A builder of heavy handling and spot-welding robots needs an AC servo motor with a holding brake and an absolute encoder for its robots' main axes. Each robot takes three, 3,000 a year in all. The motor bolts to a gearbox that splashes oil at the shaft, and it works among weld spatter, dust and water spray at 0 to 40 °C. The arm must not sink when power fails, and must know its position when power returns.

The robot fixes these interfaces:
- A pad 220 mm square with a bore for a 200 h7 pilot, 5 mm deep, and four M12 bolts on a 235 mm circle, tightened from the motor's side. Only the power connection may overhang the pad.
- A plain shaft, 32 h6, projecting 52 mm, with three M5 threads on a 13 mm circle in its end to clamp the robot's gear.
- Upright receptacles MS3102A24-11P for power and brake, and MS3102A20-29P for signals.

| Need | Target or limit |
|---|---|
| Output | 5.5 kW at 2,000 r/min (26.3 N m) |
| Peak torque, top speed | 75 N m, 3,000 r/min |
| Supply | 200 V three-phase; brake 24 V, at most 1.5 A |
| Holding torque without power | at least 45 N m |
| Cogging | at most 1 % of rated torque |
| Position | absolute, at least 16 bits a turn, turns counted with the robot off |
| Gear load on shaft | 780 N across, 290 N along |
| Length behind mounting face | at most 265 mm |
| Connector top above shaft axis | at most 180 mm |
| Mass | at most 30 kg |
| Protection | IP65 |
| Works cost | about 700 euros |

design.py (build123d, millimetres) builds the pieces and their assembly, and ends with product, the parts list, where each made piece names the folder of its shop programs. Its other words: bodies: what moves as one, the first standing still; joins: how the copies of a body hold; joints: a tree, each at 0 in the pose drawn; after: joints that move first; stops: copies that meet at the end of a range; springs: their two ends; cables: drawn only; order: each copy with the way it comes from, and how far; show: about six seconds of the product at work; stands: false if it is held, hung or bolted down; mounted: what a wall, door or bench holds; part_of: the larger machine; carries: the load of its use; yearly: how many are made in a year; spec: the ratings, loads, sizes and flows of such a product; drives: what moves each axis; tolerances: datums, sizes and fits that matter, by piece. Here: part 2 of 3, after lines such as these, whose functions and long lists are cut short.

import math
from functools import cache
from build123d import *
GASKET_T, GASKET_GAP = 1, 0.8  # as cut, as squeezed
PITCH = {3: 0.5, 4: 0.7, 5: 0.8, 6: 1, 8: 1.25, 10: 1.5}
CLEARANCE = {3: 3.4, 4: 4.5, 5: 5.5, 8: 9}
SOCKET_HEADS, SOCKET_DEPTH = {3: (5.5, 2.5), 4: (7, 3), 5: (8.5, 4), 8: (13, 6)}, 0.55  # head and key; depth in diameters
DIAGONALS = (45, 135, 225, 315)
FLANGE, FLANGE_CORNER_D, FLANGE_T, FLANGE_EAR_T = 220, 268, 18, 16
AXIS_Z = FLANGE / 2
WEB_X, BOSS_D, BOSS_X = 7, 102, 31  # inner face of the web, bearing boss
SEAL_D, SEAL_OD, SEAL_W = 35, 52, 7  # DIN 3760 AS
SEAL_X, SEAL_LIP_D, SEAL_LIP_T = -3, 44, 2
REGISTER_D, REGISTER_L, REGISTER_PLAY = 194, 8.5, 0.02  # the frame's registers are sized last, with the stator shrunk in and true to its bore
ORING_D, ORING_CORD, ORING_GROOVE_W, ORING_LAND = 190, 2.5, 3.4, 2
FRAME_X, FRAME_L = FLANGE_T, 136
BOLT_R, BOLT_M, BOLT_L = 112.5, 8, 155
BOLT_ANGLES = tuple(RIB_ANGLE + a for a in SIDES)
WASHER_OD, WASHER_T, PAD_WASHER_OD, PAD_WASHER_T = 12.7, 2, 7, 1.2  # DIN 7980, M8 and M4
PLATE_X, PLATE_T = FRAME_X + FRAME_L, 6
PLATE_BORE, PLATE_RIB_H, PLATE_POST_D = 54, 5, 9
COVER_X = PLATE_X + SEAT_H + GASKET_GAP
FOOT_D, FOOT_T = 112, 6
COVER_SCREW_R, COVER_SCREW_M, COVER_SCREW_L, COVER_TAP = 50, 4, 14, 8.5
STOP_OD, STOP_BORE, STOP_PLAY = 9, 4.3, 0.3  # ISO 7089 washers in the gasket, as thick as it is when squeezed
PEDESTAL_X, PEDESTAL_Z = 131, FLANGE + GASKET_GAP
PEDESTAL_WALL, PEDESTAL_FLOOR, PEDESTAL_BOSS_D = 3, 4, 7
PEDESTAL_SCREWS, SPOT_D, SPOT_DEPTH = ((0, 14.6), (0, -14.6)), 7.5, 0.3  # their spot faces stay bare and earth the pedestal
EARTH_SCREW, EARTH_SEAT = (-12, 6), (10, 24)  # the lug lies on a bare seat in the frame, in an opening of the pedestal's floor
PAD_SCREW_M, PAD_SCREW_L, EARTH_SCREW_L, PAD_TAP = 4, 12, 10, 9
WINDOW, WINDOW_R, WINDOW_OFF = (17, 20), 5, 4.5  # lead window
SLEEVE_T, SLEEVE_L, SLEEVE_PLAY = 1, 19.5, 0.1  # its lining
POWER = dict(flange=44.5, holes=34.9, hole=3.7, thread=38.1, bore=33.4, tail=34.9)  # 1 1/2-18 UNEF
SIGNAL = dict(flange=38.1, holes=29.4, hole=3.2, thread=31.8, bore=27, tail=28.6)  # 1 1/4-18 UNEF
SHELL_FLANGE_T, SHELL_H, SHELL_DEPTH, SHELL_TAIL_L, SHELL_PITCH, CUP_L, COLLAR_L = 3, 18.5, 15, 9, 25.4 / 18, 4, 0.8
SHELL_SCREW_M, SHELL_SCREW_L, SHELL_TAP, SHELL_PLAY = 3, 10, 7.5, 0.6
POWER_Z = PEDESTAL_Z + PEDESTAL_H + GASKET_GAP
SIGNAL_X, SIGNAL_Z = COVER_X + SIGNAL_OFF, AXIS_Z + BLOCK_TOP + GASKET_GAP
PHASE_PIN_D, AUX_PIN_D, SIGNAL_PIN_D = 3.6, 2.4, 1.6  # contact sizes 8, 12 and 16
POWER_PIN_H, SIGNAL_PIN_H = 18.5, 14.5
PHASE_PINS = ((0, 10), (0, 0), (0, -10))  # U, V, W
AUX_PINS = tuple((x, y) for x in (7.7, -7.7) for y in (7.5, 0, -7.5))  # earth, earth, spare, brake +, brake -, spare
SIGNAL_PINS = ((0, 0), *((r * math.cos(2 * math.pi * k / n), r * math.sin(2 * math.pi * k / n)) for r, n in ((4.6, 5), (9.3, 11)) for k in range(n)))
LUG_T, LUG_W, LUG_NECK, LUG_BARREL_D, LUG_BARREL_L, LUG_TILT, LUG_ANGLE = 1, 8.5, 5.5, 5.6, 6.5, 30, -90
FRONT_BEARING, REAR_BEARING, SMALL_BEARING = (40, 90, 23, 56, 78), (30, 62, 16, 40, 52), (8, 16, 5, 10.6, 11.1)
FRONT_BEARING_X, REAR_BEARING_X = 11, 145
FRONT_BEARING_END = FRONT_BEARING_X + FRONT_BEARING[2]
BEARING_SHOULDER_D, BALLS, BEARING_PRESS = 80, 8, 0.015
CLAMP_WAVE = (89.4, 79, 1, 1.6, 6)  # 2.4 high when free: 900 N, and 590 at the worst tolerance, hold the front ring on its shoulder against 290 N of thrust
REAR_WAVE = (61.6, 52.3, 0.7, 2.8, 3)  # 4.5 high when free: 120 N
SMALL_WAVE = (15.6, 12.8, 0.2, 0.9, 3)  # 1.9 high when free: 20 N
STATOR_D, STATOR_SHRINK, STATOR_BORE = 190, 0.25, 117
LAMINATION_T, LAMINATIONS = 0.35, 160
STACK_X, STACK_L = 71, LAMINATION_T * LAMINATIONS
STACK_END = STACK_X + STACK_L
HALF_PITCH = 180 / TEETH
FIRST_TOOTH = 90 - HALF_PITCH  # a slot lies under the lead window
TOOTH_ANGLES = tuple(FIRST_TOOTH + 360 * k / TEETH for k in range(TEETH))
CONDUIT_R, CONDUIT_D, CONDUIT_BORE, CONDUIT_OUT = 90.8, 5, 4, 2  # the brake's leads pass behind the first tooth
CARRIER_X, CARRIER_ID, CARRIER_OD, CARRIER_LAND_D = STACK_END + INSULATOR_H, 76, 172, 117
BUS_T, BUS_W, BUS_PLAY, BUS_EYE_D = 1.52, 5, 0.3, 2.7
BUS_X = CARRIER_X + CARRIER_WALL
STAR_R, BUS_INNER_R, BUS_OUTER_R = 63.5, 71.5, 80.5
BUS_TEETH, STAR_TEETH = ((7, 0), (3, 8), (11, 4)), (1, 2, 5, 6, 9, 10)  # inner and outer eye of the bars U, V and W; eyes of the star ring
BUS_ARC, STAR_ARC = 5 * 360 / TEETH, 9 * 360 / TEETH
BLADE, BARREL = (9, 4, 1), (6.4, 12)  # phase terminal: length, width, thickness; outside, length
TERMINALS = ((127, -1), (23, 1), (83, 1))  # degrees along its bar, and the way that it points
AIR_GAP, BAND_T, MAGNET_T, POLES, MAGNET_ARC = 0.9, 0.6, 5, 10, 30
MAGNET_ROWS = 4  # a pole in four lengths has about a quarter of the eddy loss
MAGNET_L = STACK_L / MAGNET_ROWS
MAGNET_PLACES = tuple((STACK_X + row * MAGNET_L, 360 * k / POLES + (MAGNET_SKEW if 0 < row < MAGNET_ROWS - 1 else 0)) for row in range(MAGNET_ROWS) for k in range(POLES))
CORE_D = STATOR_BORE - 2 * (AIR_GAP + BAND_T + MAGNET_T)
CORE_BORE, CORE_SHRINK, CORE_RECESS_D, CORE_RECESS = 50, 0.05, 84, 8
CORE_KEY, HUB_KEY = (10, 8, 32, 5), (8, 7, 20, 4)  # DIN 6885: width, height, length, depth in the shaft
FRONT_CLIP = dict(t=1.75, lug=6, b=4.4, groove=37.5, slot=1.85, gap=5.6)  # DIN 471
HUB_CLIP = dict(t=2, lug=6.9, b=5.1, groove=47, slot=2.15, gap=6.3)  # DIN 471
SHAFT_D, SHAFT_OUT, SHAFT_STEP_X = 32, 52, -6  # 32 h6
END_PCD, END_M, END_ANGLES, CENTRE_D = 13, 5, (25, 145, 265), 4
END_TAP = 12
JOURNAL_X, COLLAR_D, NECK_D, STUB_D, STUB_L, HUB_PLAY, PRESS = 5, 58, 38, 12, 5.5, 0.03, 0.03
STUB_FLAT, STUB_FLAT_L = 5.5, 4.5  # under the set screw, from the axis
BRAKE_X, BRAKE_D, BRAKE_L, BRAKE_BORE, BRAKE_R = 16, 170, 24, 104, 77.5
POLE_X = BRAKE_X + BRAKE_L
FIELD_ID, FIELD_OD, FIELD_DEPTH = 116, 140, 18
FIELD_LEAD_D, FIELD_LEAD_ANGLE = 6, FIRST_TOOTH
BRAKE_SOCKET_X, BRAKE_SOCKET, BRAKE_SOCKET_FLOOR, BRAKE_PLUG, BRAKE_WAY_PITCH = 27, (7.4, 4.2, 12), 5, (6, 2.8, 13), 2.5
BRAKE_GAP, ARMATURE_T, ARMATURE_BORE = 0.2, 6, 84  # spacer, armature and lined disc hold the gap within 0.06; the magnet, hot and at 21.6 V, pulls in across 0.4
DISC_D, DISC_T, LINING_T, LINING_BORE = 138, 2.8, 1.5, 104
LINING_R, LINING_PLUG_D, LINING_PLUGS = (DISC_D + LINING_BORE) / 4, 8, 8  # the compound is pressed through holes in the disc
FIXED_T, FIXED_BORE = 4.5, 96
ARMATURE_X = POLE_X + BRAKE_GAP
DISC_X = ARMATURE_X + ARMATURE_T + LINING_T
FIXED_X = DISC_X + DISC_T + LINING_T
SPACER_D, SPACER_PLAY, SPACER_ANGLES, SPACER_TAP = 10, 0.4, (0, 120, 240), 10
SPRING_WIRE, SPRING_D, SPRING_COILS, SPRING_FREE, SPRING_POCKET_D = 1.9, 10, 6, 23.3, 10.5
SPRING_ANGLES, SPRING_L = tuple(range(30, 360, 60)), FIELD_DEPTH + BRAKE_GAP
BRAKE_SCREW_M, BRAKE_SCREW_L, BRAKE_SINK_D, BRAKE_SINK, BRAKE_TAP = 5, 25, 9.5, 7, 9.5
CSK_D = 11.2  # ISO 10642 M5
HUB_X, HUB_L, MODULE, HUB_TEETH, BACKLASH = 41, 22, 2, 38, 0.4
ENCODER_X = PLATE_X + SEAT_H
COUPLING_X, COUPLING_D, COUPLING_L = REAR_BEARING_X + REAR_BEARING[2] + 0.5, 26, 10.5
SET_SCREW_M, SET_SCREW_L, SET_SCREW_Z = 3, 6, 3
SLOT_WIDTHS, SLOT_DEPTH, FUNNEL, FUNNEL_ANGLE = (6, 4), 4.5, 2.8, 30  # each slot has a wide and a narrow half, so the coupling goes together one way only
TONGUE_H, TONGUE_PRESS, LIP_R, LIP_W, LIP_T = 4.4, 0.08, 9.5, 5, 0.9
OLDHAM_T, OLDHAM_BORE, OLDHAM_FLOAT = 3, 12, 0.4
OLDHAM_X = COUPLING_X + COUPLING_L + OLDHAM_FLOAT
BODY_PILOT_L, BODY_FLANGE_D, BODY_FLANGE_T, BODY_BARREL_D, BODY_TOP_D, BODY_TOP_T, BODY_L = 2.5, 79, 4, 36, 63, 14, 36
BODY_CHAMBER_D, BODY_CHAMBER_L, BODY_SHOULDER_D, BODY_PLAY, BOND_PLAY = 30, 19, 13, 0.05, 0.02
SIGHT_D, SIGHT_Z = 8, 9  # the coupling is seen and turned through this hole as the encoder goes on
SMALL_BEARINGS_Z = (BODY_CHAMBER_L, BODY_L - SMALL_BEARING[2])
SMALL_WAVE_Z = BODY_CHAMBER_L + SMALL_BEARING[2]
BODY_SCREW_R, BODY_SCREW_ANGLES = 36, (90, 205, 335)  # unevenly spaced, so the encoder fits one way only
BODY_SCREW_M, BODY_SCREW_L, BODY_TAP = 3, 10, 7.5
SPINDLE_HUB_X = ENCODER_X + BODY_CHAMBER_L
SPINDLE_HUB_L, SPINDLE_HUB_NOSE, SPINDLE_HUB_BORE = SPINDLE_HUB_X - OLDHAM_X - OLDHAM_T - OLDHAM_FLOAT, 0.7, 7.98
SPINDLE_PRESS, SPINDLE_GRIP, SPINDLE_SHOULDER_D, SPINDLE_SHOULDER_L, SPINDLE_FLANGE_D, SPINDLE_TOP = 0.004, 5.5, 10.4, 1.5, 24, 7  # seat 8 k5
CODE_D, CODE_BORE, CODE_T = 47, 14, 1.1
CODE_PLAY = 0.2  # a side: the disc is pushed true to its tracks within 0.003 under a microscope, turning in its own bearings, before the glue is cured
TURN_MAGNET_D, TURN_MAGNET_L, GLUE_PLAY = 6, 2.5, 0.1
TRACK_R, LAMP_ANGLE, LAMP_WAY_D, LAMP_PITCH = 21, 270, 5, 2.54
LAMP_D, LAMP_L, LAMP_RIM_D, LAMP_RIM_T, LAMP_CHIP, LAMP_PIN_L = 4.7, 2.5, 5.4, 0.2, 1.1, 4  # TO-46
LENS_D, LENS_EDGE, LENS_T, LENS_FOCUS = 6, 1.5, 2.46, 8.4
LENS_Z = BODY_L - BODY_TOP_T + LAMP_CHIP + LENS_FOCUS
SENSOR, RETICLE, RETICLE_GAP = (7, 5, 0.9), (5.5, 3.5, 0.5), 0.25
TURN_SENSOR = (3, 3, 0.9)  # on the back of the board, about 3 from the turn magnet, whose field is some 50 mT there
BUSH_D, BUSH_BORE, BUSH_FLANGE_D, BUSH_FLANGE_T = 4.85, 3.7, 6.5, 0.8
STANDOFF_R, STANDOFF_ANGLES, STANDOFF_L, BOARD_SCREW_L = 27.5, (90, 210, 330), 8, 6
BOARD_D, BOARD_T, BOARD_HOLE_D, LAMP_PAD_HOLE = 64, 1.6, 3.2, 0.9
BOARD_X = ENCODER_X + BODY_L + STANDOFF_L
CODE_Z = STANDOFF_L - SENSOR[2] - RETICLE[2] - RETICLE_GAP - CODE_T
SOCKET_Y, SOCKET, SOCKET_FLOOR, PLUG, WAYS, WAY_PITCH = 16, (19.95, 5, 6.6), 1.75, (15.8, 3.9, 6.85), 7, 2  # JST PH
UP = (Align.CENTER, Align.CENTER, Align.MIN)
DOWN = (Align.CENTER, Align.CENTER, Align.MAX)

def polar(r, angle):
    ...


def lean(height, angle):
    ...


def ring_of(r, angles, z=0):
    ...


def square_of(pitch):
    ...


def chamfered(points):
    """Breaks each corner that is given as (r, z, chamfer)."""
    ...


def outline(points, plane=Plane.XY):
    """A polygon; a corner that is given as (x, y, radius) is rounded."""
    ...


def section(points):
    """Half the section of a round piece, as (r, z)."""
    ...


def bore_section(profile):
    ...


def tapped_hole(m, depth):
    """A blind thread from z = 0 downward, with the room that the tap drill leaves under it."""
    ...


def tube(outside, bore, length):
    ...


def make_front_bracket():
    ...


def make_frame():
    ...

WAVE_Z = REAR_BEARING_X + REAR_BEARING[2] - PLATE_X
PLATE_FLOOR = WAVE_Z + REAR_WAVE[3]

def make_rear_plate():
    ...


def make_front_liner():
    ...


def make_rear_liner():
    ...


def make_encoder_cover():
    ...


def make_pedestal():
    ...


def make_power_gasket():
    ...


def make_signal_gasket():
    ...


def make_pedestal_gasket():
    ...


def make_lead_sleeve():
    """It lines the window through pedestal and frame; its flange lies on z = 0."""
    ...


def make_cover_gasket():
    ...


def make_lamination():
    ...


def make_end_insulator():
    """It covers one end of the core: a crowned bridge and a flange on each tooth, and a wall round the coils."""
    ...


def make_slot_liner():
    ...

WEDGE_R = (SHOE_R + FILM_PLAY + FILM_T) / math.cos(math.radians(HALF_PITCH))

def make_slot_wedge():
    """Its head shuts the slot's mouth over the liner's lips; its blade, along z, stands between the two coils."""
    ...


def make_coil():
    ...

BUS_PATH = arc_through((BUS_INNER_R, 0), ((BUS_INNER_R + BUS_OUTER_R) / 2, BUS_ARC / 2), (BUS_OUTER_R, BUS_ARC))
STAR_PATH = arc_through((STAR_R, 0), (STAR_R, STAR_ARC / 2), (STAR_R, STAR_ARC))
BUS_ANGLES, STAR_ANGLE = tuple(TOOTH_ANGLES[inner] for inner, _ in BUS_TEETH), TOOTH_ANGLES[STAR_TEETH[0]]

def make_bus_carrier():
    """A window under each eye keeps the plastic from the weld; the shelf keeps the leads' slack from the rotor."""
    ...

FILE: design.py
def bus_strip(path, eyes):
    """Each coil's end stands up through an eye, and is laser-welded to it from above."""
    with BuildPart() as strip:
        with BuildSketch():
            SlotArc(path, BUS_W)
            with Locations(eyes):
                Circle(BUS_EYE_D / 2, mode=Mode.SUBTRACT)
        extrude(amount=BUS_T)
    return strip.part


def make_bus_bar():
    return bus_strip(BUS_PATH, [BUS_PATH @ 0, BUS_PATH @ 1])


def make_star_ring():
    return bus_strip(STAR_PATH, [polar(STAR_R, TOOTH_ANGLES[k] - STAR_ANGLE) for k in STAR_TEETH])


# ---- Rotor
CORE_X, CORE_END, STUB_END = STACK_X + CORE_RECESS, STACK_END - CORE_RECESS, COUPLING_X + STUB_L
HUB_SEAT_D, CORE_SEAT_D = CORE_BORE - HUB_PLAY, CORE_BORE + CORE_SHRINK
FRONT_SEAT_D, REAR_SEAT_D = FRONT_BEARING[0] + BEARING_PRESS, REAR_BEARING[0] + BEARING_PRESS  # m5
KEYWAYS = ((HUB_X + HUB_L / 2, HUB_KEY), (STACK_X + STACK_L / 2, CORE_KEY))
CLIP_GROOVES = ((FRONT_BEARING_X, FRONT_CLIP), (HUB_X, HUB_CLIP))


def shaft_profile(grind=0):
    """From the front end to the rear one; grind is the stock a side on the ground seats."""
    nose, track, front, hub, core, rear, stub = (d / 2 + grind for d in (SHAFT_D, SEAL_D, FRONT_SEAT_D, HUB_SEAT_D, CORE_SEAT_D, REAR_SEAT_D, STUB_D + PRESS))
    lead = 0.6 + grind
    return chamfered([
        (0, -SHAFT_OUT), (nose, -SHAFT_OUT, 1 + grind), (nose, SHAFT_STEP_X), (track - lead, SHAFT_STEP_X), (track, SHAFT_STEP_X + lean(lead, 70)), (track, JOURNAL_X),
        (front, JOURNAL_X, lead), (front, FRONT_BEARING_END), (hub, FRONT_BEARING_END, lead), (hub, HUB_X + HUB_L), (COLLAR_D / 2, HUB_X + HUB_L, 0.5), (COLLAR_D / 2, CORE_X, 0.5),
        (core, CORE_X), (core, CORE_END, 1 + grind), (NECK_D / 2, CORE_END), (NECK_D / 2, REAR_BEARING_X, 0.5), (rear, REAR_BEARING_X), (rear, COUPLING_X, lead),
        (stub, COUPLING_X), (stub, STUB_END, lead), (0, STUB_END)])


def make_shaft():
    with BuildPart() as shaft:
        revolve(section(shaft_profile()), axis=Axis.Z)
        for x, clip in CLIP_GROOVES:
            with Locations((0, 0, x - clip["slot"])):
                add(tube(COLLAR_D, clip["groove"], clip["slot"]), mode=Mode.SUBTRACT)
        for x, (width, height, length, depth) in KEYWAYS:
            with BuildSketch(Plane.YZ.offset(CORE_BORE / 2 - depth)):
                with Locations((0, x)):
                    SlotOverall(length, width, rotation=90)
            extrude(amount=height, mode=Mode.SUBTRACT)
        with Locations((STUB_FLAT, 0, STUB_END)):
            Box(STUB_D, STUB_D, STUB_FLAT_L, align=(Align.MIN, Align.CENTER, Align.MAX), mode=Mode.SUBTRACT)
        for end, way in ((-SHAFT_OUT, 1), (STUB_END, -1)):  # centre holes for grinding
            revolve(section([(0, end), (CENTRE_D / 2, end), (0, end + way * CENTRE_D / 2 / math.tan(math.radians(30)))]), axis=Axis.Z, mode=Mode.SUBTRACT)
        with Locations([p * Rot(180, 0, 0) for p in ring_of(END_PCD / 2, END_ANGLES, -SHAFT_OUT)]):
            add(tapped_hole(END_M, END_TAP), mode=Mode.SUBTRACT)
    return shaft.part


def keyway_top(key):
    return CORE_BORE / 2 + key[1] - key[3] + 0.3


CORE_PROFILE = chamfered([(CORE_D / 2, 0, 0.5), (CORE_D / 2, STACK_L, 0.5), (CORE_RECESS_D / 2, STACK_L, 0.5), (CORE_RECESS_D / 2, STACK_L - CORE_RECESS), (CORE_BORE / 2, STACK_L - CORE_RECESS, 1),
                          (CORE_BORE / 2, CORE_RECESS, 1), (CORE_RECESS_D / 2, CORE_RECESS), (CORE_RECESS_D / 2, 0, 0.5)])


def make_rotor_core():
    with BuildPart() as core:
        revolve(section(CORE_PROFILE), axis=Axis.Z)
        Box(keyway_top(CORE_KEY), CORE_KEY[0], STACK_L, align=(Align.MIN, Align.CENTER, Align.MIN), mode=Mode.SUBTRACT)
    return core.part


def make_magnet():
    with BuildPart() as magnet:
        with BuildSketch(Plane.XZ):
            with Locations((CORE_D / 2, 0)):
                Rectangle(MAGNET_T, MAGNET_L, align=Align.MIN)
        revolve(axis=Axis.Z, revolution_arc=MAGNET_ARC)
    return magnet.part


def make_magnet_band():
    return tube(STATOR_BORE - 2 * AIR_GAP, CORE_D + 2 * MAGNET_T, STACK_L)


# ---- Brake
BRAKE_CAP_Z = FRONT_BEARING_END + CLAMP_WAVE[3] - BRAKE_X
BRAKE_INSIDE = chamfered([(BRAKE_D / 2, 0), (BRAKE_BORE / 2, 0, 0.8), (BRAKE_BORE / 2, BOSS_X + 0.5 - BRAKE_X), (FRONT_BEARING[1] / 2 + 0.03, BOSS_X + 0.5 - BRAKE_X, 0.5),
                          (FRONT_BEARING[1] / 2 + 0.03, BRAKE_CAP_Z), (BEARING_SHOULDER_D / 2, BRAKE_CAP_Z), (BEARING_SHOULDER_D / 2, BRAKE_L)])[1:]
FIELD_R = (FIELD_ID + FIELD_OD) / 4


def make_brake_body():
    """The magnet body; it is centred on the front bearing's outer ring, and its lip clamps that ring through a wave washer."""
    with BuildPart() as body:
        revolve(section(chamfered([*BRAKE_INSIDE, (BRAKE_D / 2, BRAKE_L, 0.5), (BRAKE_D / 2, 0, 0.5)])), axis=Axis.Z)
        with Locations((0, 0, BRAKE_L - FIELD_DEPTH)):
            add(tube(FIELD_OD, FIELD_ID, FIELD_DEPTH), mode=Mode.SUBTRACT)
        with Locations(ring_of(BRAKE_R, SPRING_ANGLES, BRAKE_L)):
            Cylinder(SPRING_POCKET_D / 2, FIELD_DEPTH, align=DOWN, mode=Mode.SUBTRACT)
        with Locations(ring_of(BRAKE_R, DIAGONALS, BRAKE_L)):
            CounterBoreHole(CLEARANCE[BRAKE_SCREW_M] / 2, BRAKE_SINK_D / 2, BRAKE_SINK)
        with Locations(ring_of(BRAKE_R, SPACER_ANGLES, BRAKE_L)):
            add(tapped_hole(BRAKE_SCREW_M, SPACER_TAP), mode=Mode.SUBTRACT)
        with Locations(polar(FIELD_R, FIELD_LEAD_ANGLE)):
            Hole(FIELD_LEAD_D / 2)
    return body.part


def make_brake_coil():
    return tube(FIELD_OD - 0.2, FIELD_ID + 0.2, FIELD_DEPTH - 1)


def brake_plate_outline(bore, notches):
    with BuildSketch() as plate:
        Circle(BRAKE_D / 2)
        with Locations([Rot(0, 0, a) * Pos(BRAKE_R + SPACER_D, 0) for a in notches]):
            SlotCenterToCenter(2 * SPACER_D, SPACER_D + SPACER_PLAY, mode=Mode.SUBTRACT)
        Circle(bore / 2, mode=Mode.SUBTRACT)
    return plate.sketch


def make_armature():
    """Three notches ride on the spacers; four let the mounting screws pass."""
    with BuildPart() as armature:
        extrude(brake_plate_outline(ARMATURE_BORE, SPACER_ANGLES + DIAGONALS), amount=ARMATURE_T)
    return armature.part


def make_fixed_plate():
    with BuildPart() as plate:
        extrude(brake_plate_outline(FIXED_BORE, DIAGONALS), amount=FIXED_T)
        with Locations(ring_of(BRAKE_R, SPACER_ANGLES, FIXED_T)):
            CounterSinkHole(CLEARANCE[BRAKE_SCREW_M] / 2, CSK_D / 2, counter_sink_angle=90)
    return plate.part


def toothed_outline(root, tip, backlash):
    """Involute teeth of 20 degrees, one of them on the x axis; backlash widens them."""
    pitch = MODULE * HUB_TEETH / 2
    base = pitch * math.cos(math.radians(20))
    involute = lambda r: math.tan(math.acos(base / r)) - math.acos(base / r)
    half = lambda r: math.degrees((math.pi * MODULE / 2 + backlash) / 2 / pitch + involute(pitch) - involute(r))
    foot, step = max(root, pitch - 0.9 * MODULE), 360 / HUB_TEETH
    with BuildSketch() as teeth:
        with BuildLine():
            for a in (k * step for k in range(HUB_TEETH)):
                for side in (-1, 1):
                    ThreePointArc(*[polar(r, a + side * half(r)) for r in (foot, (foot + tip) / 2, tip)])
                ThreePointArc(polar(tip, a - half(tip)), polar(tip, a), polar(tip, a + half(tip)))
                ThreePointArc(polar(foot, a + half(foot)), polar(root, a + step / 2), polar(foot, a + step - half(foot)))
        make_face()
    return teeth.sketch


HUB_TIP_R = MODULE * (HUB_TEETH + 2) / 2
HUB_BLANK = chamfered([(HUB_TIP_R, 0, 0.8), (HUB_TIP_R, HUB_L, 0.8), (CORE_BORE / 2, HUB_L, 0.8), (CORE_BORE / 2, 0, 0.5)])


def make_brake_hub():
    with BuildPart() as hub:
        revolve(section(HUB_BLANK), axis=Axis.Z)
        extrude(toothed_outline(HUB_TIP_R - 2.25 * MODULE, HUB_TIP_R + 0.2, 0), amount=HUB_L, mode=Mode.INTERSECT)
        Box(keyway_top(HUB_KEY), HUB_KEY[0], HUB_L, align=(Align.MIN, Align.CENTER, Align.MIN), mode=Mode.SUBTRACT)
    return hub.part


def make_brake_disc():
    with BuildPart() as disc:
        with BuildSketch():
            Circle(DISC_D / 2)
            add(toothed_outline(HUB_TIP_R - 1.75 * MODULE, HUB_TIP_R + 0.2 * MODULE, BACKLASH), mode=Mode.SUBTRACT)
            with PolarLocations(LINING_R, LINING_PLUGS):
                Circle(LINING_PLUG_D / 2, mode=Mode.SUBTRACT)
        extrude(amount=DISC_T)
    return disc.part


def lining(thickness):
    """Both friction rings and the plugs between them, round the disc that lies on z = 0."""
    with BuildPart() as part:
        with Locations((0, 0, -thickness), (0, 0, DISC_T)):
            add(tube(DISC_D, LINING_BORE, thickness))
        with PolarLocations(LINING_R, LINING_PLUGS):
            Cylinder(LINING_PLUG_D / 2, DISC_T, align=UP)
    return part.part


def make_lining():
    return lining(LINING_T)


SPACER_L = FIXED_X - POLE_X
SPACER_PROFILE = chamfered([(CLEARANCE[BRAKE_SCREW_M] / 2, 0), (SPACER_D / 2, 0, 0.3), (SPACER_D / 2, SPACER_L, 0.3), (CLEARANCE[BRAKE_SCREW_M] / 2, SPACER_L)])


def make_spacer():
    with BuildPart() as spacer:
        revolve(section(SPACER_PROFILE), axis=Axis.Z)
    return spacer.part


def make_brake_spring():
    return tube(SPRING_D, SPRING_D - 2 * SPRING_WIRE, SPRING_L)


# ---- Encoder
COUPLING_PROFILE = chamfered([(COUPLING_D / 2, 0, 0.4), (COUPLING_D / 2, COUPLING_L, 0.4), (STUB_D / 2, COUPLING_L), (STUB_D / 2, 0, 0.6)])


SPINDLE_HUB_PROFILE = chamfered([
    (SPINDLE_SHOULDER_D / 2, 0), (SPINDLE_SHOULDER_D / 2, SPINDLE_HUB_NOSE), (COUPLING_D / 2, SPINDLE_HUB_NOSE), (COUPLING_D / 2, SPINDLE_HUB_L, 0.4), (STUB_D / 2, SPINDLE_HUB_L),
    (STUB_D / 2, SPINDLE_HUB_L - SLOT_DEPTH), (SPINDLE_HUB_BORE / 2, SPINDLE_HUB_L - SLOT_DEPTH), (SPINDLE_HUB_BORE / 2, 0, 0.3)])


@cache
def coupling_slot():
    """The slot under z = 0. Its funnel leads the tongue in and leaves the lips free to spring."""
    with BuildPart() as slot:
        for width, way in zip(SLOT_WIDTHS, (1, -1)):
            half = [(width / 2, -SLOT_DEPTH), (width / 2, -FUNNEL), (width / 2 + lean(FUNNEL, FUNNEL_ANGLE), 0)]
            extrude(outline([*half, *[(-y, z) for y, z in reversed(half)]], Plane.YZ), amount=COUPLING_D, dir=(way, 0, 0))
    return slot.part


def make_coupling_hub():
    with BuildPart() as hub:
        revolve(section(COUPLING_PROFILE), axis=Axis.Z)
        with Locations((0, 0, COUPLING_L)):
            add(coupling_slot(), mode=Mode.SUBTRACT)
        with Locations(Pos(0, 0, SET_SCREW_Z) * Rot(0, 90, 0)):
            Cylinder(SET_SCREW_M / 2, COUPLING_D, align=UP, mode=Mode.SUBTRACT)
    return hub.part


def make_spindle_hub():
    with BuildPart() as hub:
        revolve(section(SPINDLE_HUB_PROFILE), axis=Axis.Z)
        with Locations((0, 0, SPINDLE_HUB_L)):
            add(coupling_slot(), mode=Mode.SUBTRACT)
    return hub.part


def make_oldham_disc():
    """Each tongue is four lips whose tips are sprung in their slot (0.5 % strain), so the encoder follows without backlash."""
    with BuildPart() as disc:
        Cylinder(COUPLING_D / 2, OLDHAM_T, align=UP)
        Hole(OLDHAM_BORE / 2)
        for z, turn in ((-TONGUE_H, 0), (OLDHAM_T, 90)):
            with BuildSketch(Plane.XY.offset(z)):
                with Locations([Rot(0, 0, turn) * Pos(way * LIP_R, side * (width + TONGUE_PRESS - LIP_T) / 2) for width, way in zip(SLOT_WIDTHS, (1, -1)) for side in (1, -1)]):
                    Rectangle(LIP_W, LIP_T)
            extrude(amount=TONGUE_H)
    return disc.part


SPINDLE_SEAT_R, SPINDLE_L = (SMALL_BEARING[0] + SPINDLE_PRESS) / 2, BODY_L - BODY_CHAMBER_L + SPINDLE_GRIP
SPINDLE_PROFILE = chamfered([
    (0, -SPINDLE_L), (SPINDLE_SEAT_R, -SPINDLE_L, 0.4), (SPINDLE_SEAT_R, 0), (SPINDLE_SHOULDER_D / 2, 0), (SPINDLE_SHOULDER_D / 2, SPINDLE_SHOULDER_L), (SPINDLE_FLANGE_D / 2, SPINDLE_SHOULDER_L),
    (SPINDLE_FLANGE_D / 2, CODE_Z), (CODE_BORE / 2 - CODE_PLAY, CODE_Z), (CODE_BORE / 2 - CODE_PLAY, SPINDLE_TOP, 0.3), (0, SPINDLE_TOP)])


def make_encoder_spindle():
    """Spindle and disc flange in one; its shoulder lies on z = 0."""
    with BuildPart() as spindle:
        revolve(section(SPINDLE_PROFILE), axis=Axis.Z)
        with Locations((0, 0, SPINDLE_TOP)):
            Hole((TURN_MAGNET_D + GLUE_PLAY) / 2, TURN_MAGNET_L)
    return spindle.part


BODY_PILOT_R, BODY_SEAT_R, BODY_WEB_Z = (PLATE_BORE - BODY_PLAY) / 2, (SMALL_BEARING[1] + BOND_PLAY) / 2, SMALL_WAVE_Z + SMALL_WAVE[3]
BODY_PROFILE = chamfered([
    (BODY_PILOT_R, -BODY_PILOT_L, 0.5), (BODY_PILOT_R, 0), (BODY_FLANGE_D / 2, 0, 0.3), (BODY_FLANGE_D / 2, BODY_FLANGE_T), (BODY_BARREL_D / 2, BODY_FLANGE_T), (BODY_BARREL_D / 2, BODY_L - BODY_TOP_T),
    (BODY_TOP_D / 2, BODY_L - BODY_TOP_T), (BODY_TOP_D / 2, BODY_L, 0.3), (BODY_SEAT_R, BODY_L, 0.4), (BODY_SEAT_R, SMALL_BEARINGS_Z[1]), (BODY_SHOULDER_D / 2, SMALL_BEARINGS_Z[1]),
    (BODY_SHOULDER_D / 2, BODY_WEB_Z), (BODY_SEAT_R, BODY_WEB_Z), (BODY_SEAT_R, BODY_CHAMBER_L, 0.4), (BODY_CHAMBER_D / 2, BODY_CHAMBER_L), (BODY_CHAMBER_D / 2, -BODY_PILOT_L, 0.5)])


def make_encoder_body():
    """The bearings stand on either side of its web; a wave washer pushes them apart while their glue cures."""
    with BuildPart() as body:
        revolve(section(BODY_PROFILE), axis=Axis.Z)
        with Locations(ring_of(BODY_SCREW_R, BODY_SCREW_ANGLES)):
            Hole(CLEARANCE[BODY_SCREW_M] / 2)
        with Locations(ring_of(STANDOFF_R, STANDOFF_ANGLES, BODY_L)):
            add(tapped_hole(BODY_SCREW_M, BODY_TAP), mode=Mode.SUBTRACT)
        with Locations((*polar(TRACK_R, LAMP_ANGLE), BODY_L)):
            CounterBoreHole((LAMP_D + GLUE_PLAY) / 2, (LENS_D + GLUE_PLAY) / 2, BODY_L - LENS_Z, BODY_TOP_T)
        with Locations((*polar(STANDOFF_R, LAMP_ANGLE), BODY_L)):
            Cylinder(LAMP_WAY_D / 2, BODY_TOP_T, align=DOWN, mode=Mode.SUBTRACT)
        with Locations(Pos(0, 0, SIGHT_Z) * Rot(0, 90, 0)):
            Cylinder(SIGHT_D / 2, BODY_BARREL_D, align=UP, mode=Mode.SUBTRACT)
    return body.part


def make_encoder_board():
    with BuildPart() as board:
        Cylinder(BOARD_D / 2, BOARD_T, align=UP)
        with Locations(ring_of(STANDOFF_R, STANDOFF_ANGLES)):
            Hole(BOARD_HOLE_D / 2)
        with Locations(polar(STANDOFF_R, LAMP_ANGLE)), GridLocations(LAMP_PITCH, 1, 2, 1):
            Hole(LAMP_PAD_HOLE / 2)
    return board.part


# ---- Bought parts
def make_code_disc():
    with BuildPart() as disc:
        Cylinder(CODE_D / 2, CODE_T, align=UP)
        with Locations((0, 0, CODE_T)):
            CounterSinkHole(CODE_BORE / 2, CODE_BORE / 2 + 0.3, counter_sink_angle=90)
        chamfer(disc.edges().group_by(Axis.Z)[0].sort_by(SortBy.RADIUS)[0], 0.3)
    return disc.part


def make_turn_magnet():
    with BuildPart() as magnet:
        Cylinder(TURN_MAGNET_D / 2, TURN_MAGNET_L, align=UP)
    return magnet.part


def make_lamp():
    """A can with a flat window; its rim lies under z = 0."""
    with BuildPart() as lamp:
        revolve(bore_section([(LAMP_RIM_D / 2, -LAMP_RIM_T), (LAMP_RIM_D / 2, 0), (LAMP_D / 2, 0), (LAMP_D / 2, LAMP_L, 0.3)]), axis=Axis.Z)
        with GridLocations(LAMP_PITCH, 1, 2, 1):
            Box(0.5, 0.5, LAMP_PIN_L, align=DOWN)
    return lamp.part

def make_lens():
    with BuildPart() as lens:
        with BuildSketch(Plane.XZ):
            with BuildLine():
                TangentArc((0, LENS_T), (LENS_D / 2, LENS_EDGE), tangent=(1, 0))
                Polyline((LENS_D / 2, LENS_EDGE), (LENS_D / 2, 0), (0, 0), (0, LENS_T))
            make_face()
        revolve(axis=Axis.Z)
    return lens.part


def chip(size):
    with BuildPart() as part:
        Box(*size, align=DOWN)
    return part.part


def make_lead_bush():
    with BuildPart() as bush:
        add(tube(BUSH_FLANGE_D, BUSH_BORE, BUSH_FLANGE_T))
        with Locations((0, 0, -BODY_TOP_T)):
            add(tube(BUSH_D, BUSH_BORE, BODY_TOP_T))
    return bush.part


def make_standoff():
    with BuildPart() as standoff:
        with BuildSketch():
            RegularPolygon(5.5 / 2, 6, major_radius=False, rotation=30)
        extrude(amount=STANDOFF_L)
        Cylinder(1.5, 6, align=DOWN)
        with Locations((0, 0, STANDOFF_L)):
            Cylinder(1.5, 6, align=DOWN, mode=Mode.SUBTRACT)
    return standoff.part


def keyed_socket(size, floor, plug):
    length, width, height = plug
    with BuildPart() as socket:
        Box(*size, align=UP)
        with Locations((0, 0, floor)):
            Box(length - PRESS, width - PRESS, height, align=UP, mode=Mode.SUBTRACT)
            Box(length / 2, width, height, align=(Align.CENTER, Align.MIN, Align.MIN), mode=Mode.SUBTRACT)  # keyway
    return socket.part


def keyed_plug(size, socket):
    length, _, height = size
    with BuildPart() as plug:
        Box(*size, align=UP)
        Box(length / 2, socket[1] / 2, height, align=(Align.CENTER, Align.MIN, Align.MIN))  # key
    return plug.part


TERMINAL_BARREL = Pos(BLADE[0] / 2, 0, BARREL[0] / 2 + 0.2) * Rot(0, 90, 0)


def make_phase_terminal():
    """The middle of its blade's underside is the origin; the sleeve round its barrel grips the lead's insulation."""
    length, width, thickness = BLADE
    with BuildPart() as terminal:
        with Locations((-length / 2, 0)):
            Box(length + 2, width, thickness, align=(Align.MIN, Align.CENTER, Align.MIN))
        with Locations(TERMINAL_BARREL):
            Cylinder(BARREL[0] / 2, BARREL[1], align=UP)
    return terminal.part


def make_conduit():
    return tube(CONDUIT_D, CONDUIT_BORE, STACK_L + 2 * CONDUIT_OUT)


def receptacle(shell, contacts):
    """Box-mounting shell with its coupling thread, key and insulator; the flange lies on z = 0."""
    crest, top = shell["thread"] / 2, SHELL_FLANGE_T + SHELL_H
    root, first = crest - 0.75, top - 2 - 10 * SHELL_PITCH
    thread = [(r, first + (k + share) * SHELL_PITCH) for k in range(10) for r, share in ((root, 0), (crest, 0.42), (crest, 0.58))]
    with BuildPart() as part:
        with BuildSketch():
            RectangleRounded(shell["flange"], shell["flange"], 4)
            with Locations(square_of(shell["holes"])):
                Circle(shell["hole"] / 2, mode=Mode.SUBTRACT)
        extrude(amount=SHELL_FLANGE_T)
        revolve(bore_section([(shell["tail"] / 2, -SHELL_TAIL_L), (shell["tail"] / 2, 0), (root, 0), *thread, (root, top - 2), (root, top, 0.5), (shell["bore"] / 2, top), (shell["bore"] / 2, top - SHELL_DEPTH)]), axis=Axis.Z)
        with Locations((shell["bore"] / 2, 0, top - SHELL_DEPTH)):
            Cylinder(1.5, SHELL_DEPTH - 1.5, align=UP)
        for places, d in contacts:
            with Locations(places):
                Hole(d / 2)
    return part.part


def make_power_receptacle():
    return receptacle(POWER, [(PHASE_PINS, PHASE_PIN_D), (AUX_PINS, AUX_PIN_D)])


def make_signal_receptacle():
    return receptacle(SIGNAL, [(SIGNAL_PINS, SIGNAL_PIN_D)])


def contact(d, height):
    """A pin with a round nose, held in the insulator between its collar and its solder cup."""
    face = SHELL_FLANGE_T + SHELL_H - SHELL_DEPTH
    with BuildPart() as pin:
        revolve(bore_section([(d / 2, -SHELL_TAIL_L), (d / 2, height, 0.45 * d)]), axis=Axis.Z)
        for z, length in ((-SHELL_TAIL_L - CUP_L, CUP_L), (face, COLLAR_L)):
            with Locations((0, 0, z)):
                Cylinder(d / 2 + 0.7, length, align=UP)
    return pin.part


LUG_BARREL = Pos(LUG_NECK, 0, LUG_BARREL_D / 2) * Rot(0, 90 - LUG_TILT, 0)


def make_earth_lug():
    with BuildPart() as lug:
        with BuildSketch():
            Circle(LUG_W / 2)
            Rectangle(LUG_NECK + 2, LUG_BARREL_D - 1, align=(Align.MIN, Align.CENTER))
            Circle(STOP_BORE / 2, mode=Mode.SUBTRACT)
        extrude(amount=LUG_T)
        with Locations(LUG_BARREL):
            Cylinder(LUG_BARREL_D / 2, LUG_BARREL_L, align=UP)
    return lug.part


def make_stop_washer():
    return tube(STOP_OD, STOP_BORE, GASKET_GAP)


def make_set_screw():
    """ISO 4026."""
    with BuildPart() as screw:
        revolve(section(chamfered([(0, -SET_SCREW_L), (SET_SCREW_M / 2, -SET_SCREW_L, 0.35), (SET_SCREW_M / 2, 0), (0, 0)])), axis=Axis.Z)
        with BuildSketch():
            RegularPolygon(0.75, 6, major_radius=False)
        extrude(amount=-2, mode=Mode.SUBTRACT)
    return screw.part


def ball_row(bearing):
    """The radius of the pitch circle, and that of a ball."""
    bore, outside = bearing[:2]
    return (bore + outside) / 4, 0.15 * (outside - bore)


def inner_ring(bearing):
    """The inner ring with its balls, which stand fast on it"""
    bore, outside, width, ring, _ = bearing
    pitch, ball = ball_row(bearing)
    with BuildPart() as part:
        revolve(section(chamfered([(bore / 2, 0, outside / 70), (ring / 2, 0), (ring / 2, width), (bore / 2, width, outside / 70)])), axis=Axis.Z)
        with Locations((0, 0, width / 2)):
            Torus(pitch, 0.96 * ball, mode=Mode.SUBTRACT)
            with PolarLocations(pitch, BALLS, start_angle=20):
                Sphere(ball - 0.01)
    return part.part


def outer_ring(bearing):
    """The outer ring with its two seals, which stand back from the faces."""
    _, outside, width, ring, lip = bearing
    back, inside, (pitch, ball) = width / 25, ring / 2 + 0.05, ball_row(bearing)
    seal = lambda z, way: [(lip / 2, z + 2 * way * back), (inside, z + 2 * way * back), (inside, z + way * back), (lip / 2, z + way * back), (lip / 2, z)]
    with BuildPart() as part:
        revolve(section(chamfered([*seal(0, 1), (outside / 2, 0, outside / 70), (outside / 2, width, outside / 70), *reversed(seal(width, -1))])), axis=Axis.Z)
        with Locations((0, 0, width / 2)):
            Torus(pitch, ball, mode=Mode.SUBTRACT)
    return part.part


def make_small_inner():
    bore, _, width, ring, _ = SMALL_BEARING
    return tube(ring, bore, width)


def make_small_outer():
    """The outer ring, with balls and shields as one"""
    _, outside, width, _, inside = SMALL_BEARING
    with BuildPart() as part:
        revolve(section(chamfered([(inside / 2, 0), (outside / 2, 0, 0.3), (outside / 2, width, 0.3), (inside / 2, width)])), axis=Axis.Z)
    return part.part


def make_oil_seal():
    """As fitted: as sold, its case is a little over the seat's size and its lips are under the shaft's."""
    r, h, w = SEAL_D / 2, (SEAL_OD - SEAL_D) / 2, SEAL_W
    ring = [(0.93, 0), (1, 0.1), (1, 0.9), (0.93, 1), (0.76, 1), (0.72, 0.95), (0.72, 0.28)]
    lip = [(0.3, 0.28), (0.25, 0.42), (0.3, 0.56), (0.3, 0.76), (0.36, 0.8), (0.36, 0.88), (0.3, 0.95), (0.23, 0.95), (0, 0.72), (0.205, 0.28), (0.22, 0)]
    with BuildPart() as seal:
        with BuildSketch(Plane.XZ):
            Polygon(*[(r + a * h, b * w) for a, b in ring], *[(r + a * w, b * w) for a, b in lip], align=None)
            with Locations((r + 0.34 * w, 0.66 * w)):
                Circle(0.07 * w)  # garter spring
            Polygon(*[(r + a * w, b * w) for a, b in [(0.25, 0.02), (0.25, 0.2), (0, 0.1), (0, 0.04)]], align=None)  # dust lip
        revolve(axis=Axis.Z)
    return seal.part


def make_o_ring():
    with BuildPart() as ring:
        Torus((ORING_D + ORING_CORD) / 2, ORING_CORD / 2)
    return ring.part


def wave_washer(size):
    outside, bore, thickness, height, waves = size
    wave = (height - thickness) / 2
    edges = [Edge.make_spline([(*polar(d / 2, a), wave + polar(wave, waves * a)[0]) for a in range(0, 360, 30 // waves)], periodic=True) for d in (bore, outside)]
    with BuildPart() as washer:
        extrude(Face.make_surface_from_curves(*edges), amount=thickness, dir=(0, 0, 1))
    return washer.part


def spring_washer(outside, thickness):
    with BuildPart() as washer:
        add(tube(outside, outside - 2 * thickness, thickness))
        with Locations(Location((outside / 2, 0, thickness / 2), (30, 0, 0))):
            Box(outside / 2, 0.35, 4 * thickness, mode=Mode.SUBTRACT)
    return washer.part


def circlip(clip):
    inner, across = clip["groove"] / 2, clip["gap"] / 2 + 2.5
    with BuildPart() as ring:
        with BuildSketch():
            with Locations((0, 0.2 * clip["b"])):
                Circle(inner + 0.8 * clip["b"])
            with Locations((-across, -0.6 * inner), (across, -0.6 * inner)):
                Rectangle(5, inner + clip["lug"], align=(Align.CENTER, Align.MAX))
            Circle(inner + clip["lug"], mode=Mode.INTERSECT)
            Circle(inner, mode=Mode.SUBTRACT)
            Rectangle(clip["gap"], inner + 2 * clip["lug"], align=(Align.CENTER, Align.MAX), mode=Mode.SUBTRACT)
            down = math.sqrt((inner + clip["lug"] - 2.5) ** 2 - across ** 2)
            with Locations((-across, -down), (across, -down)):
                Circle(1.25, mode=Mode.SUBTRACT)
        extrude(amount=clip["t"])
    return ring.part


def parallel_key(key):
    width, height, length, _ = key
    with BuildPart() as part:
        with BuildSketch():
            SlotOverall(length, width)
        extrude(amount=height)
        chamfer(part.edges().group_by(Axis.Z)[0] + part.edges().group_by(Axis.Z)[-1], 0.4)
    return part.part


def socket_screw(m, length):
    """ISO 4762."""
    head, key = SOCKET_HEADS[m]
    with BuildPart() as screw:
        revolve(section(chamfered([(0, -length), (m / 2, -length, PITCH[m] / 2), (m / 2, 0), (head / 2, 0), (head / 2, m, m / 12), (0, m)])), axis=Axis.Z)
        with BuildSketch(Plane.XY.offset(m)):
            RegularPolygon(key / 2, 6, major_radius=False)
        extrude(amount=-SOCKET_DEPTH * m, mode=Mode.SUBTRACT)
    return screw.part


def make_through_bolt():
    """A socket head as ISO 4762, in a length that isn't stocked: it ends blind in the flange."""
    return socket_screw(BOLT_M, BOLT_L)


def countersunk_screw(m, length):
    """ISO 10642."""
    with BuildPart() as screw:
        revolve(section(chamfered([(0, -length), (m / 2, -length, PITCH[m] / 2), (m / 2, (m - CSK_D) / 2), (CSK_D / 2, 0), (0, 0)])), axis=Axis.Z)
        with BuildSketch():
            RegularPolygon(1.5, 6, major_radius=False)
        extrude(amount=-2.2, mode=Mode.SUBTRACT)
    return screw.part


def pan_screw(length):
    """ISO 7045 M3, with its cross recess."""
    with BuildPart() as screw:
        revolve(bore_section([(1.2, -length), (1.5, 0.3 - length), (1.5, 0), (2.8, 0), (2.8, 2.4, 1.4)]), axis=Axis.Z)
        with BuildSketch(Plane.XY.offset(2.4)):
            Rectangle(3, 0.7)
            Rectangle(0.7, 3)
        extrude(amount=-1.4, mode=Mode.SUBTRACT)
    return screw.part


# ---- Places
def on_axis(x, angle=0, r=0):
    """A place at station x, turned about the shaft from +y toward +z, and r from it."""
    return Plane(origin=(x, 0, AXIS_Z), x_dir=(0, 1, 0), z_dir=(1, 0, 0)).location * Rot(0, 0, angle) * Pos(r, 0, 0)


def spot(x, r=0, angle=0, across=0):
    return list((on_axis(x, angle, r) * Pos(0, across, 0)).position)


SQUEEZE = (GASKET_T + GASKET_GAP) / 2
ORING_Z = ORING_LAND + ORING_GROOVE_W / 2
FLOOR_Z = PEDESTAL_Z + PEDESTAL_FLOOR
LAMP_X = ENCODER_X + BODY_L - BODY_TOP_T
SPINDLE_X = ENCODER_X + BODY_L
SOCKET_X = BOARD_X + BOARD_T
PLUG_X = SOCKET_X + SOCKET_FLOOR
LUG_PLACE = Pos(PEDESTAL_X + EARTH_SCREW[0], EARTH_SCREW[1], FLANGE - SPOT_DEPTH) * Rot(0, 0, LUG_ANGLE)
PAD_WASHER_PLACES = [*(Pos(PEDESTAL_X + x, y, FLOOR_Z - SPOT_DEPTH) for x, y in PEDESTAL_SCREWS), LUG_PLACE * Pos(0, 0, LUG_T)]
TERMINAL_PLACES = [on_axis(BUS_X + BUS_T, a) * Plane(origin=BUS_PATH @ (along / BUS_ARC), x_dir=way * (BUS_PATH % (along / BUS_ARC)), z_dir=(0, 0, 1)).location for a, (along, way) in zip(BUS_ANGLES, TERMINALS)]
BRAKE_SOCKET_R = (BRAKE_D + BRAKE_SOCKET[1]) / 2
BRAKE_SOCKET_PLACE = on_axis(BRAKE_SOCKET_X, FIELD_LEAD_ANGLE, BRAKE_SOCKET_R) * Rot(0, 0, -90)

if __name__ == "__main__":
    lamination, insulator, coil, magnet = make_lamination(), make_end_insulator(), make_coil(), make_magnet()
    slot_liner, wedge, bus_bar, terminal = make_slot_liner(), make_slot_wedge(), make_bus_bar(), make_phase_terminal()
    o_ring, washer, bolt = make_o_ring(), spring_washer(WASHER_OD, WASHER_T), make_through_bolt()
    pad_washer, stop_washer = spring_washer(PAD_WASHER_OD, PAD_WASHER_T), make_stop_washer()
    spring, spacer = make_brake_spring(), make_spacer()
    brake_screw, plate_screw = socket_screw(BRAKE_SCREW_M, BRAKE_SCREW_L), countersunk_screw(BRAKE_SCREW_M, BRAKE_SCREW_L)
    cover_screw, body_screw, pad_screw = socket_screw(COVER_SCREW_M, COVER_SCREW_L), socket_screw(BODY_SCREW_M, BODY_SCREW_L), socket_screw(PAD_SCREW_M, PAD_SCREW_L)
    shell_screw, board_screw, standoff = pan_screw(SHELL_SCREW_L), pan_screw(BOARD_SCREW_L), make_standoff()
    phase_pin, aux_pin, signal_pin = contact(PHASE_PIN_D, POWER_PIN_H), contact(AUX_PIN_D, POWER_PIN_H), contact(SIGNAL_PIN_D, SIGNAL_PIN_H)
    small_inner, small_outer = make_small_inner(), make_small_outer()
    small_places = [on_axis(ENCODER_X + z) for z in SMALL_BEARINGS_Z]
    power, signal = Pos(PEDESTAL_X, 0, POWER_Z), Pos(SIGNAL_X, 0, SIGNAL_Z)
    hub_key_place, core_key_place = (on_axis(x, 0, CORE_BORE / 2 - key[3]) * Rot(0, 90, 0) for x, key in KEYWAYS)
    assembly = Compound(children=[
        on_axis(0) * make_front_bracket(),  # Front bracket-1
        on_axis(FRAME_X) * make_frame(),  # Frame-1
        on_axis(PLATE_X) * make_rear_plate(),  # Rear plate-1
        *[on_axis(x) * o_ring for x in (FRAME_X + ORING_Z, PLATE_X - ORING_Z)],  # O-ring
        *[on_axis(PLATE_X + PLATE_T, a, BOLT_R) * washer for a in BOLT_ANGLES],  # Spring washer
        *[on_axis(PLATE_X + PLATE_T + WASHER_T, a, BOLT_R) * bolt for a in BOLT_ANGLES],  # Through bolt
        on_axis(SEAL_X + SEAL_W) * Rot(180, 0, 0) * make_oil_seal(),  # Oil seal-1
        on_axis(FRONT_BEARING_X) * make_front_liner(),  # Front liner-1
        on_axis(PLATE_X + PLATE_FLOOR) * Rot(180, 0, 0) * make_rear_liner(),  # Rear liner-1
        *[on_axis(STACK_X + k * LAMINATION_T, FIRST_TOOTH) * lamination for k in range(LAMINATIONS)],  # Lamination
        *[on_axis(x, FIRST_TOOTH) * Rot(flip, 0, 0) * insulator for x, flip in ((STACK_X, 180), (STACK_END, 0))],  # End insulator
        *[on_axis(STACK_X + STACK_L / 2, a) * slot_liner for a in TOOTH_ANGLES],  # Slot liner
        *[on_axis(STACK_X + STACK_L / 2, a) * coil for a in TOOTH_ANGLES],  # Stator coil
        *[on_axis(STACK_X + STACK_L / 2, a + HALF_PITCH, WEDGE_R) * Rot(0, 90, 0) * wedge for a in TOOTH_ANGLES],  # Slot wedge
        on_axis(STACK_X - CONDUIT_OUT, FIRST_TOOTH, CONDUIT_R) * make_conduit(),  # Lead conduit-1
        on_axis(CARRIER_X) * make_bus_carrier(),  # Bus carrier-1
        on_axis(BUS_X, STAR_ANGLE) * make_star_ring(),  # Star ring-1
        *[on_axis(BUS_X, a) * bus_bar for a in BUS_ANGLES],  # Bus bar
        *[place * terminal for place in TERMINAL_PLACES],  # Phase terminal
        on_axis(0) * make_shaft(),  # Shaft-1
        core_key_place * parallel_key(CORE_KEY),  # Core key-1
        on_axis(STACK_X) * make_rotor_core(),  # Rotor core-1
        *[on_axis(x, a) * magnet for x, a in MAGNET_PLACES],  # Magnet
        on_axis(STACK_X) * make_magnet_band(),  # Magnet band-1
        on_axis(FRONT_BEARING_X) * inner_ring(FRONT_BEARING),  # Front bearing inner-1
        on_axis(FRONT_BEARING_X) * outer_ring(FRONT_BEARING),  # Front bearing outer-1
        on_axis(FRONT_BEARING_X - FRONT_CLIP["t"]) * circlip(FRONT_CLIP),  # Bearing circlip-1
        on_axis(REAR_BEARING_X) * inner_ring(REAR_BEARING),  # Rear bearing inner-1
        on_axis(REAR_BEARING_X) * outer_ring(REAR_BEARING),  # Rear bearing outer-1
        on_axis(PLATE_X + WAVE_Z) * wave_washer(REAR_WAVE),  # Wave washer-1
        on_axis(FRONT_BEARING_END) * wave_washer(CLAMP_WAVE),  # Clamp washer-1
        on_axis(BRAKE_X) * make_brake_body(),  # Brake body-1
        on_axis(POLE_X - FIELD_DEPTH) * make_brake_coil(),  # Brake coil-1
        BRAKE_SOCKET_PLACE * keyed_socket(BRAKE_SOCKET, BRAKE_SOCKET_FLOOR, BRAKE_PLUG),  # Brake socket-1
        BRAKE_SOCKET_PLACE * Pos(0, 0, BRAKE_SOCKET_FLOOR) * keyed_plug(BRAKE_PLUG, BRAKE_SOCKET),  # Brake plug-1
        *[on_axis(POLE_X - FIELD_DEPTH, a, BRAKE_R) * spring for a in SPRING_ANGLES],  # Brake spring
        *[on_axis(POLE_X, a, BRAKE_R) * spacer for a in SPACER_ANGLES],  # Spacer
        on_axis(ARMATURE_X) * make_armature(),  # Armature-1
        on_axis(DISC_X) * make_brake_disc(),  # Brake disc-1
        on_axis(DISC_X) * make_lining(),  # Lining-1
        on_axis(FIXED_X) * make_fixed_plate(),  # Fixed plate-1
        *[on_axis(FIXED_X + FIXED_T, a, BRAKE_R) * plate_screw for a in SPACER_ANGLES],  # Plate screw
        *[on_axis(POLE_X - BRAKE_SINK, a, BRAKE_R) * brake_screw for a in DIAGONALS],  # Brake screw
        hub_key_place * parallel_key(HUB_KEY),  # Hub key-1
        on_axis(HUB_X) * make_brake_hub(),  # Brake hub-1
        on_axis(HUB_X - HUB_CLIP["t"]) * circlip(HUB_CLIP),  # Hub circlip-1
        on_axis(COUPLING_X) * make_coupling_hub(),  # Coupling hub-1
        on_axis(COUPLING_X + SET_SCREW_Z, 0, STUB_FLAT + SET_SCREW_L) * Rot(0, 90, 0) * make_set_screw(),  # Set screw-1
        on_axis(OLDHAM_X) * make_oldham_disc(),  # Oldham disc-1
        on_axis(ENCODER_X) * make_encoder_body(),  # Encoder body-1
        *[on_axis(ENCODER_X + BODY_FLANGE_T, a, BODY_SCREW_R) * body_screw for a in BODY_SCREW_ANGLES],  # Encoder screw
        on_axis(SPINDLE_X) * make_encoder_spindle(),  # Encoder spindle-1
        *[place * small_inner for place in small_places],  # Encoder bearing inner
        *[place * small_outer for place in small_places],  # Encoder bearing outer
        on_axis(ENCODER_X + SMALL_WAVE_Z) * wave_washer(SMALL_WAVE),  # Preload washer-1
        on_axis(SPINDLE_HUB_X, 90) * Rot(180, 0, 0) * make_spindle_hub(),  # Spindle hub-1
        on_axis(SPINDLE_X + CODE_Z) * make_code_disc(),  # Code disc-1
        on_axis(SPINDLE_X + SPINDLE_TOP - TURN_MAGNET_L) * make_turn_magnet(),  # Turn magnet-1
        on_axis(LAMP_X, LAMP_ANGLE, TRACK_R) * Rot(0, 0, 90) * make_lamp(),  # Encoder lamp-1
        on_axis(ENCODER_X + LENS_Z, LAMP_ANGLE, TRACK_R) * make_lens(),  # Lens-1
        on_axis(BOARD_X, LAMP_ANGLE, TRACK_R) * chip(SENSOR),  # Photo sensor-1
        on_axis(BOARD_X - SENSOR[2], LAMP_ANGLE, TRACK_R) * chip(RETICLE),  # Reticle-1
        on_axis(SOCKET_X + TURN_SENSOR[2]) * chip(TURN_SENSOR),  # Turn sensor-1
        on_axis(ENCODER_X + BODY_L, LAMP_ANGLE, STANDOFF_R) * make_lead_bush(),  # Lead bush-1
        *[on_axis(ENCODER_X + BODY_L, a, STANDOFF_R) * standoff for a in STANDOFF_ANGLES],  # Standoff
        on_axis(BOARD_X) * make_encoder_board(),  # Encoder board-1
        *[on_axis(SOCKET_X, a, STANDOFF_R) * board_screw for a in STANDOFF_ANGLES],  # Board screw
        on_axis(SOCKET_X) * Pos(0, SOCKET_Y) * keyed_socket(SOCKET, SOCKET_FLOOR, PLUG),  # Board socket-1
        on_axis(PLUG_X) * Pos(0, SOCKET_Y) * keyed_plug(PLUG, SOCKET),  # Harness plug-1
        on_axis(COVER_X - SQUEEZE) * make_cover_gasket(),  # Cover gasket-1
        *[on_axis(ENCODER_X, a, COVER_SCREW_R) * stop_washer for a in DIAGONALS],  # Stop washer
        on_axis(COVER_X) * make_encoder_cover(),  # Encoder cover-1
        *[on_axis(COVER_X + FOOT_T, a, COVER_SCREW_R) * cover_screw for a in DIAGONALS],  # Cover screw
        signal * Pos(0, 0, -SQUEEZE) * make_signal_gasket(),  # Signal gasket-1
        signal * make_signal_receptacle(),  # Signal receptacle-1
        *[signal * Pos(*p) * signal_pin for p in SIGNAL_PINS],  # Signal contact
        Pos(PEDESTAL_X, 0, PEDESTAL_Z - SQUEEZE) * make_pedestal_gasket(),  # Pedestal gasket-1
        Pos(PEDESTAL_X, 0, PEDESTAL_Z) * make_pedestal(),  # Pedestal-1
        *[place * pad_washer for place in PAD_WASHER_PLACES],  # Lock washer
        *[place * Pos(0, 0, PAD_WASHER_T) * pad_screw for place in PAD_WASHER_PLACES[:-1]],  # Pedestal screw
        Pos(PEDESTAL_X + WINDOW_OFF, 0, FLOOR_Z) * make_lead_sleeve(),  # Lead sleeve-1
        LUG_PLACE * make_earth_lug(),  # Earth lug-1
        PAD_WASHER_PLACES[-1] * Pos(0, 0, PAD_WASHER_T) * socket_screw(PAD_SCREW_M, EARTH_SCREW_L),  # Earth screw-1
        power * Pos(0, 0, -SQUEEZE) * make_power_gasket(),  # Power gasket-1
        power * make_power_receptacle(),  # Power receptacle-1
        *[power * Pos(*p) * phase_pin for p in PHASE_PINS],  # Phase contact
        *[power * Pos(*p) * aux_pin for p in AUX_PINS],  # Auxiliary contact
        *[place * Pos(*p, SHELL_FLANGE_T) * shell_screw for place, shell in ((power, POWER), (signal, SIGNAL)) for p in square_of(shell["holes"])],  # Receptacle screw
    ])


# ---- Product
def copies(name, last, first=1):
    return [f"{name}-{k}" for k in range(first, last + 1)]


def made(folder, material, finish, **more):
    return {"folder": folder, "material": material, "finish": finish, **more}


def bought(name, material, finish, grams, **more):
    return {"bought": name, "material": material, "finish": finish, "grams": grams, **more}


def put(names, way=None, travel=20, **more):
    names = [names] if isinstance(names, str) else names
    return {"put": names, **({"from": way, "travel": travel} if way else {}), **more}


def wire(d, finish, *stops):
    return {"d": d, "finish": finish, "through": [["frame", list(place), list(way)] for place, way in stops]}


def cup(x, z, pin):
    return [x + pin[0], pin[1], z - SHELL_TAIL_L - CUP_L]


FRONT, REAR, TOP, BOTTOM = [-1, 0, 0], [1, 0, 0], [0, 0, 1], [0, 0, -1]
PAINT, STEEL = "#47484b paint", "bright steel"
POWER_SHELL = "circular receptacle MS3102A24-11P, 9 pins, 500 V, 46 A on size 8 contacts"
SIGNAL_SHELL = "circular receptacle MS3102A20-29P, 17 pins, 13 A"
BEARING_6308, BEARING_6206 = "deep groove ball bearing 6308-2RS C3, 40 x 90 x 23", "deep groove ball bearing 6206-2RS C3, 30 x 62 x 16"
LAMINATION_NAMES = copies("Lamination", LAMINATIONS)
MAGNET_NAMES, BARS = copies("Magnet", POLES * MAGNET_ROWS), ["Star ring-1", *copies("Bus bar", 3)]


def outward(angle):
    return [0, *polar(1, angle)]


def fit(d, z, size):
    return {"at": [d / 2, 0, z], "size": size}


def spigot_fits(face, way):
    """The lands on both sides of the O-ring."""
    return [fit(REGISTER_D - REGISTER_PLAY, face + way * z, "js6") for z in (ORING_LAND / 2, 1.5 * ORING_LAND + ORING_GROOVE_W)]


def brake_tail(side):
    """Out of a potted hole in the magnet body, and round its back to the socket on its rim."""
    at, bend = lambda x, r: spot(x, r, FIELD_LEAD_ANGLE, side * BRAKE_WAY_PITCH / 2), 6.5
    return wire(1.5, "yellow plastic", (at(POLE_X - FIELD_DEPTH, FIELD_R), FRONT), (at(BRAKE_X + 0.5, FIELD_R), FRONT), (at(BRAKE_X + 0.5 - bend, FIELD_R + bend), outward(FIELD_LEAD_ANGLE)),
                (at(BRAKE_X + 0.5 - bend, BRAKE_SOCKET_R - bend), outward(FIELD_LEAD_ANGLE)), (at(BRAKE_X + 0.5, BRAKE_SOCKET_R), REAR), (at(BRAKE_SOCKET_X, BRAKE_SOCKET_R), REAR))


def brake_lead(side, pin):
    """From the plug through the conduit, and up the window by a hairpin that holds 40 of slack."""
    r, a, end, bend = CONDUIT_R + 0.85 * side, FIRST_TOOTH, STACK_END + CONDUIT_OUT, 4.5
    step, rise = math.degrees(bend / r), [PEDESTAL_X - 0.5, 3.5 + 1.5 * side]
    return wire(1.5, "yellow plastic",
                (spot(BRAKE_SOCKET_X + BRAKE_SOCKET_FLOOR + BRAKE_PLUG[2], BRAKE_SOCKET_R, a, side * BRAKE_WAY_PITCH / 2), REAR), (spot(STACK_X - 2 * CONDUIT_OUT, r, a), REAR), (spot(end, r, a), REAR),
                (spot(end + bend, r, a - step), outward(a - step - 90)), (spot(end + bend, r, a - 5 * step), outward(a - 5 * step - 90)), (spot(end + 2 * bend, r, a - 6 * step), REAR),
                (spot(end + 3 * bend, r, a - 5 * step), outward(a - 5 * step + 90)), (spot(end + 2 * bend, r, a - step), [-0.6, *polar(1, a - step + 90)]),
                ([*rise, AXIS_Z + r + bend + 1], TOP), ([*rise, FLOOR_Z + SLEEVE_T], TOP), (cup(PEDESTAL_X, POWER_Z, pin), TOP))
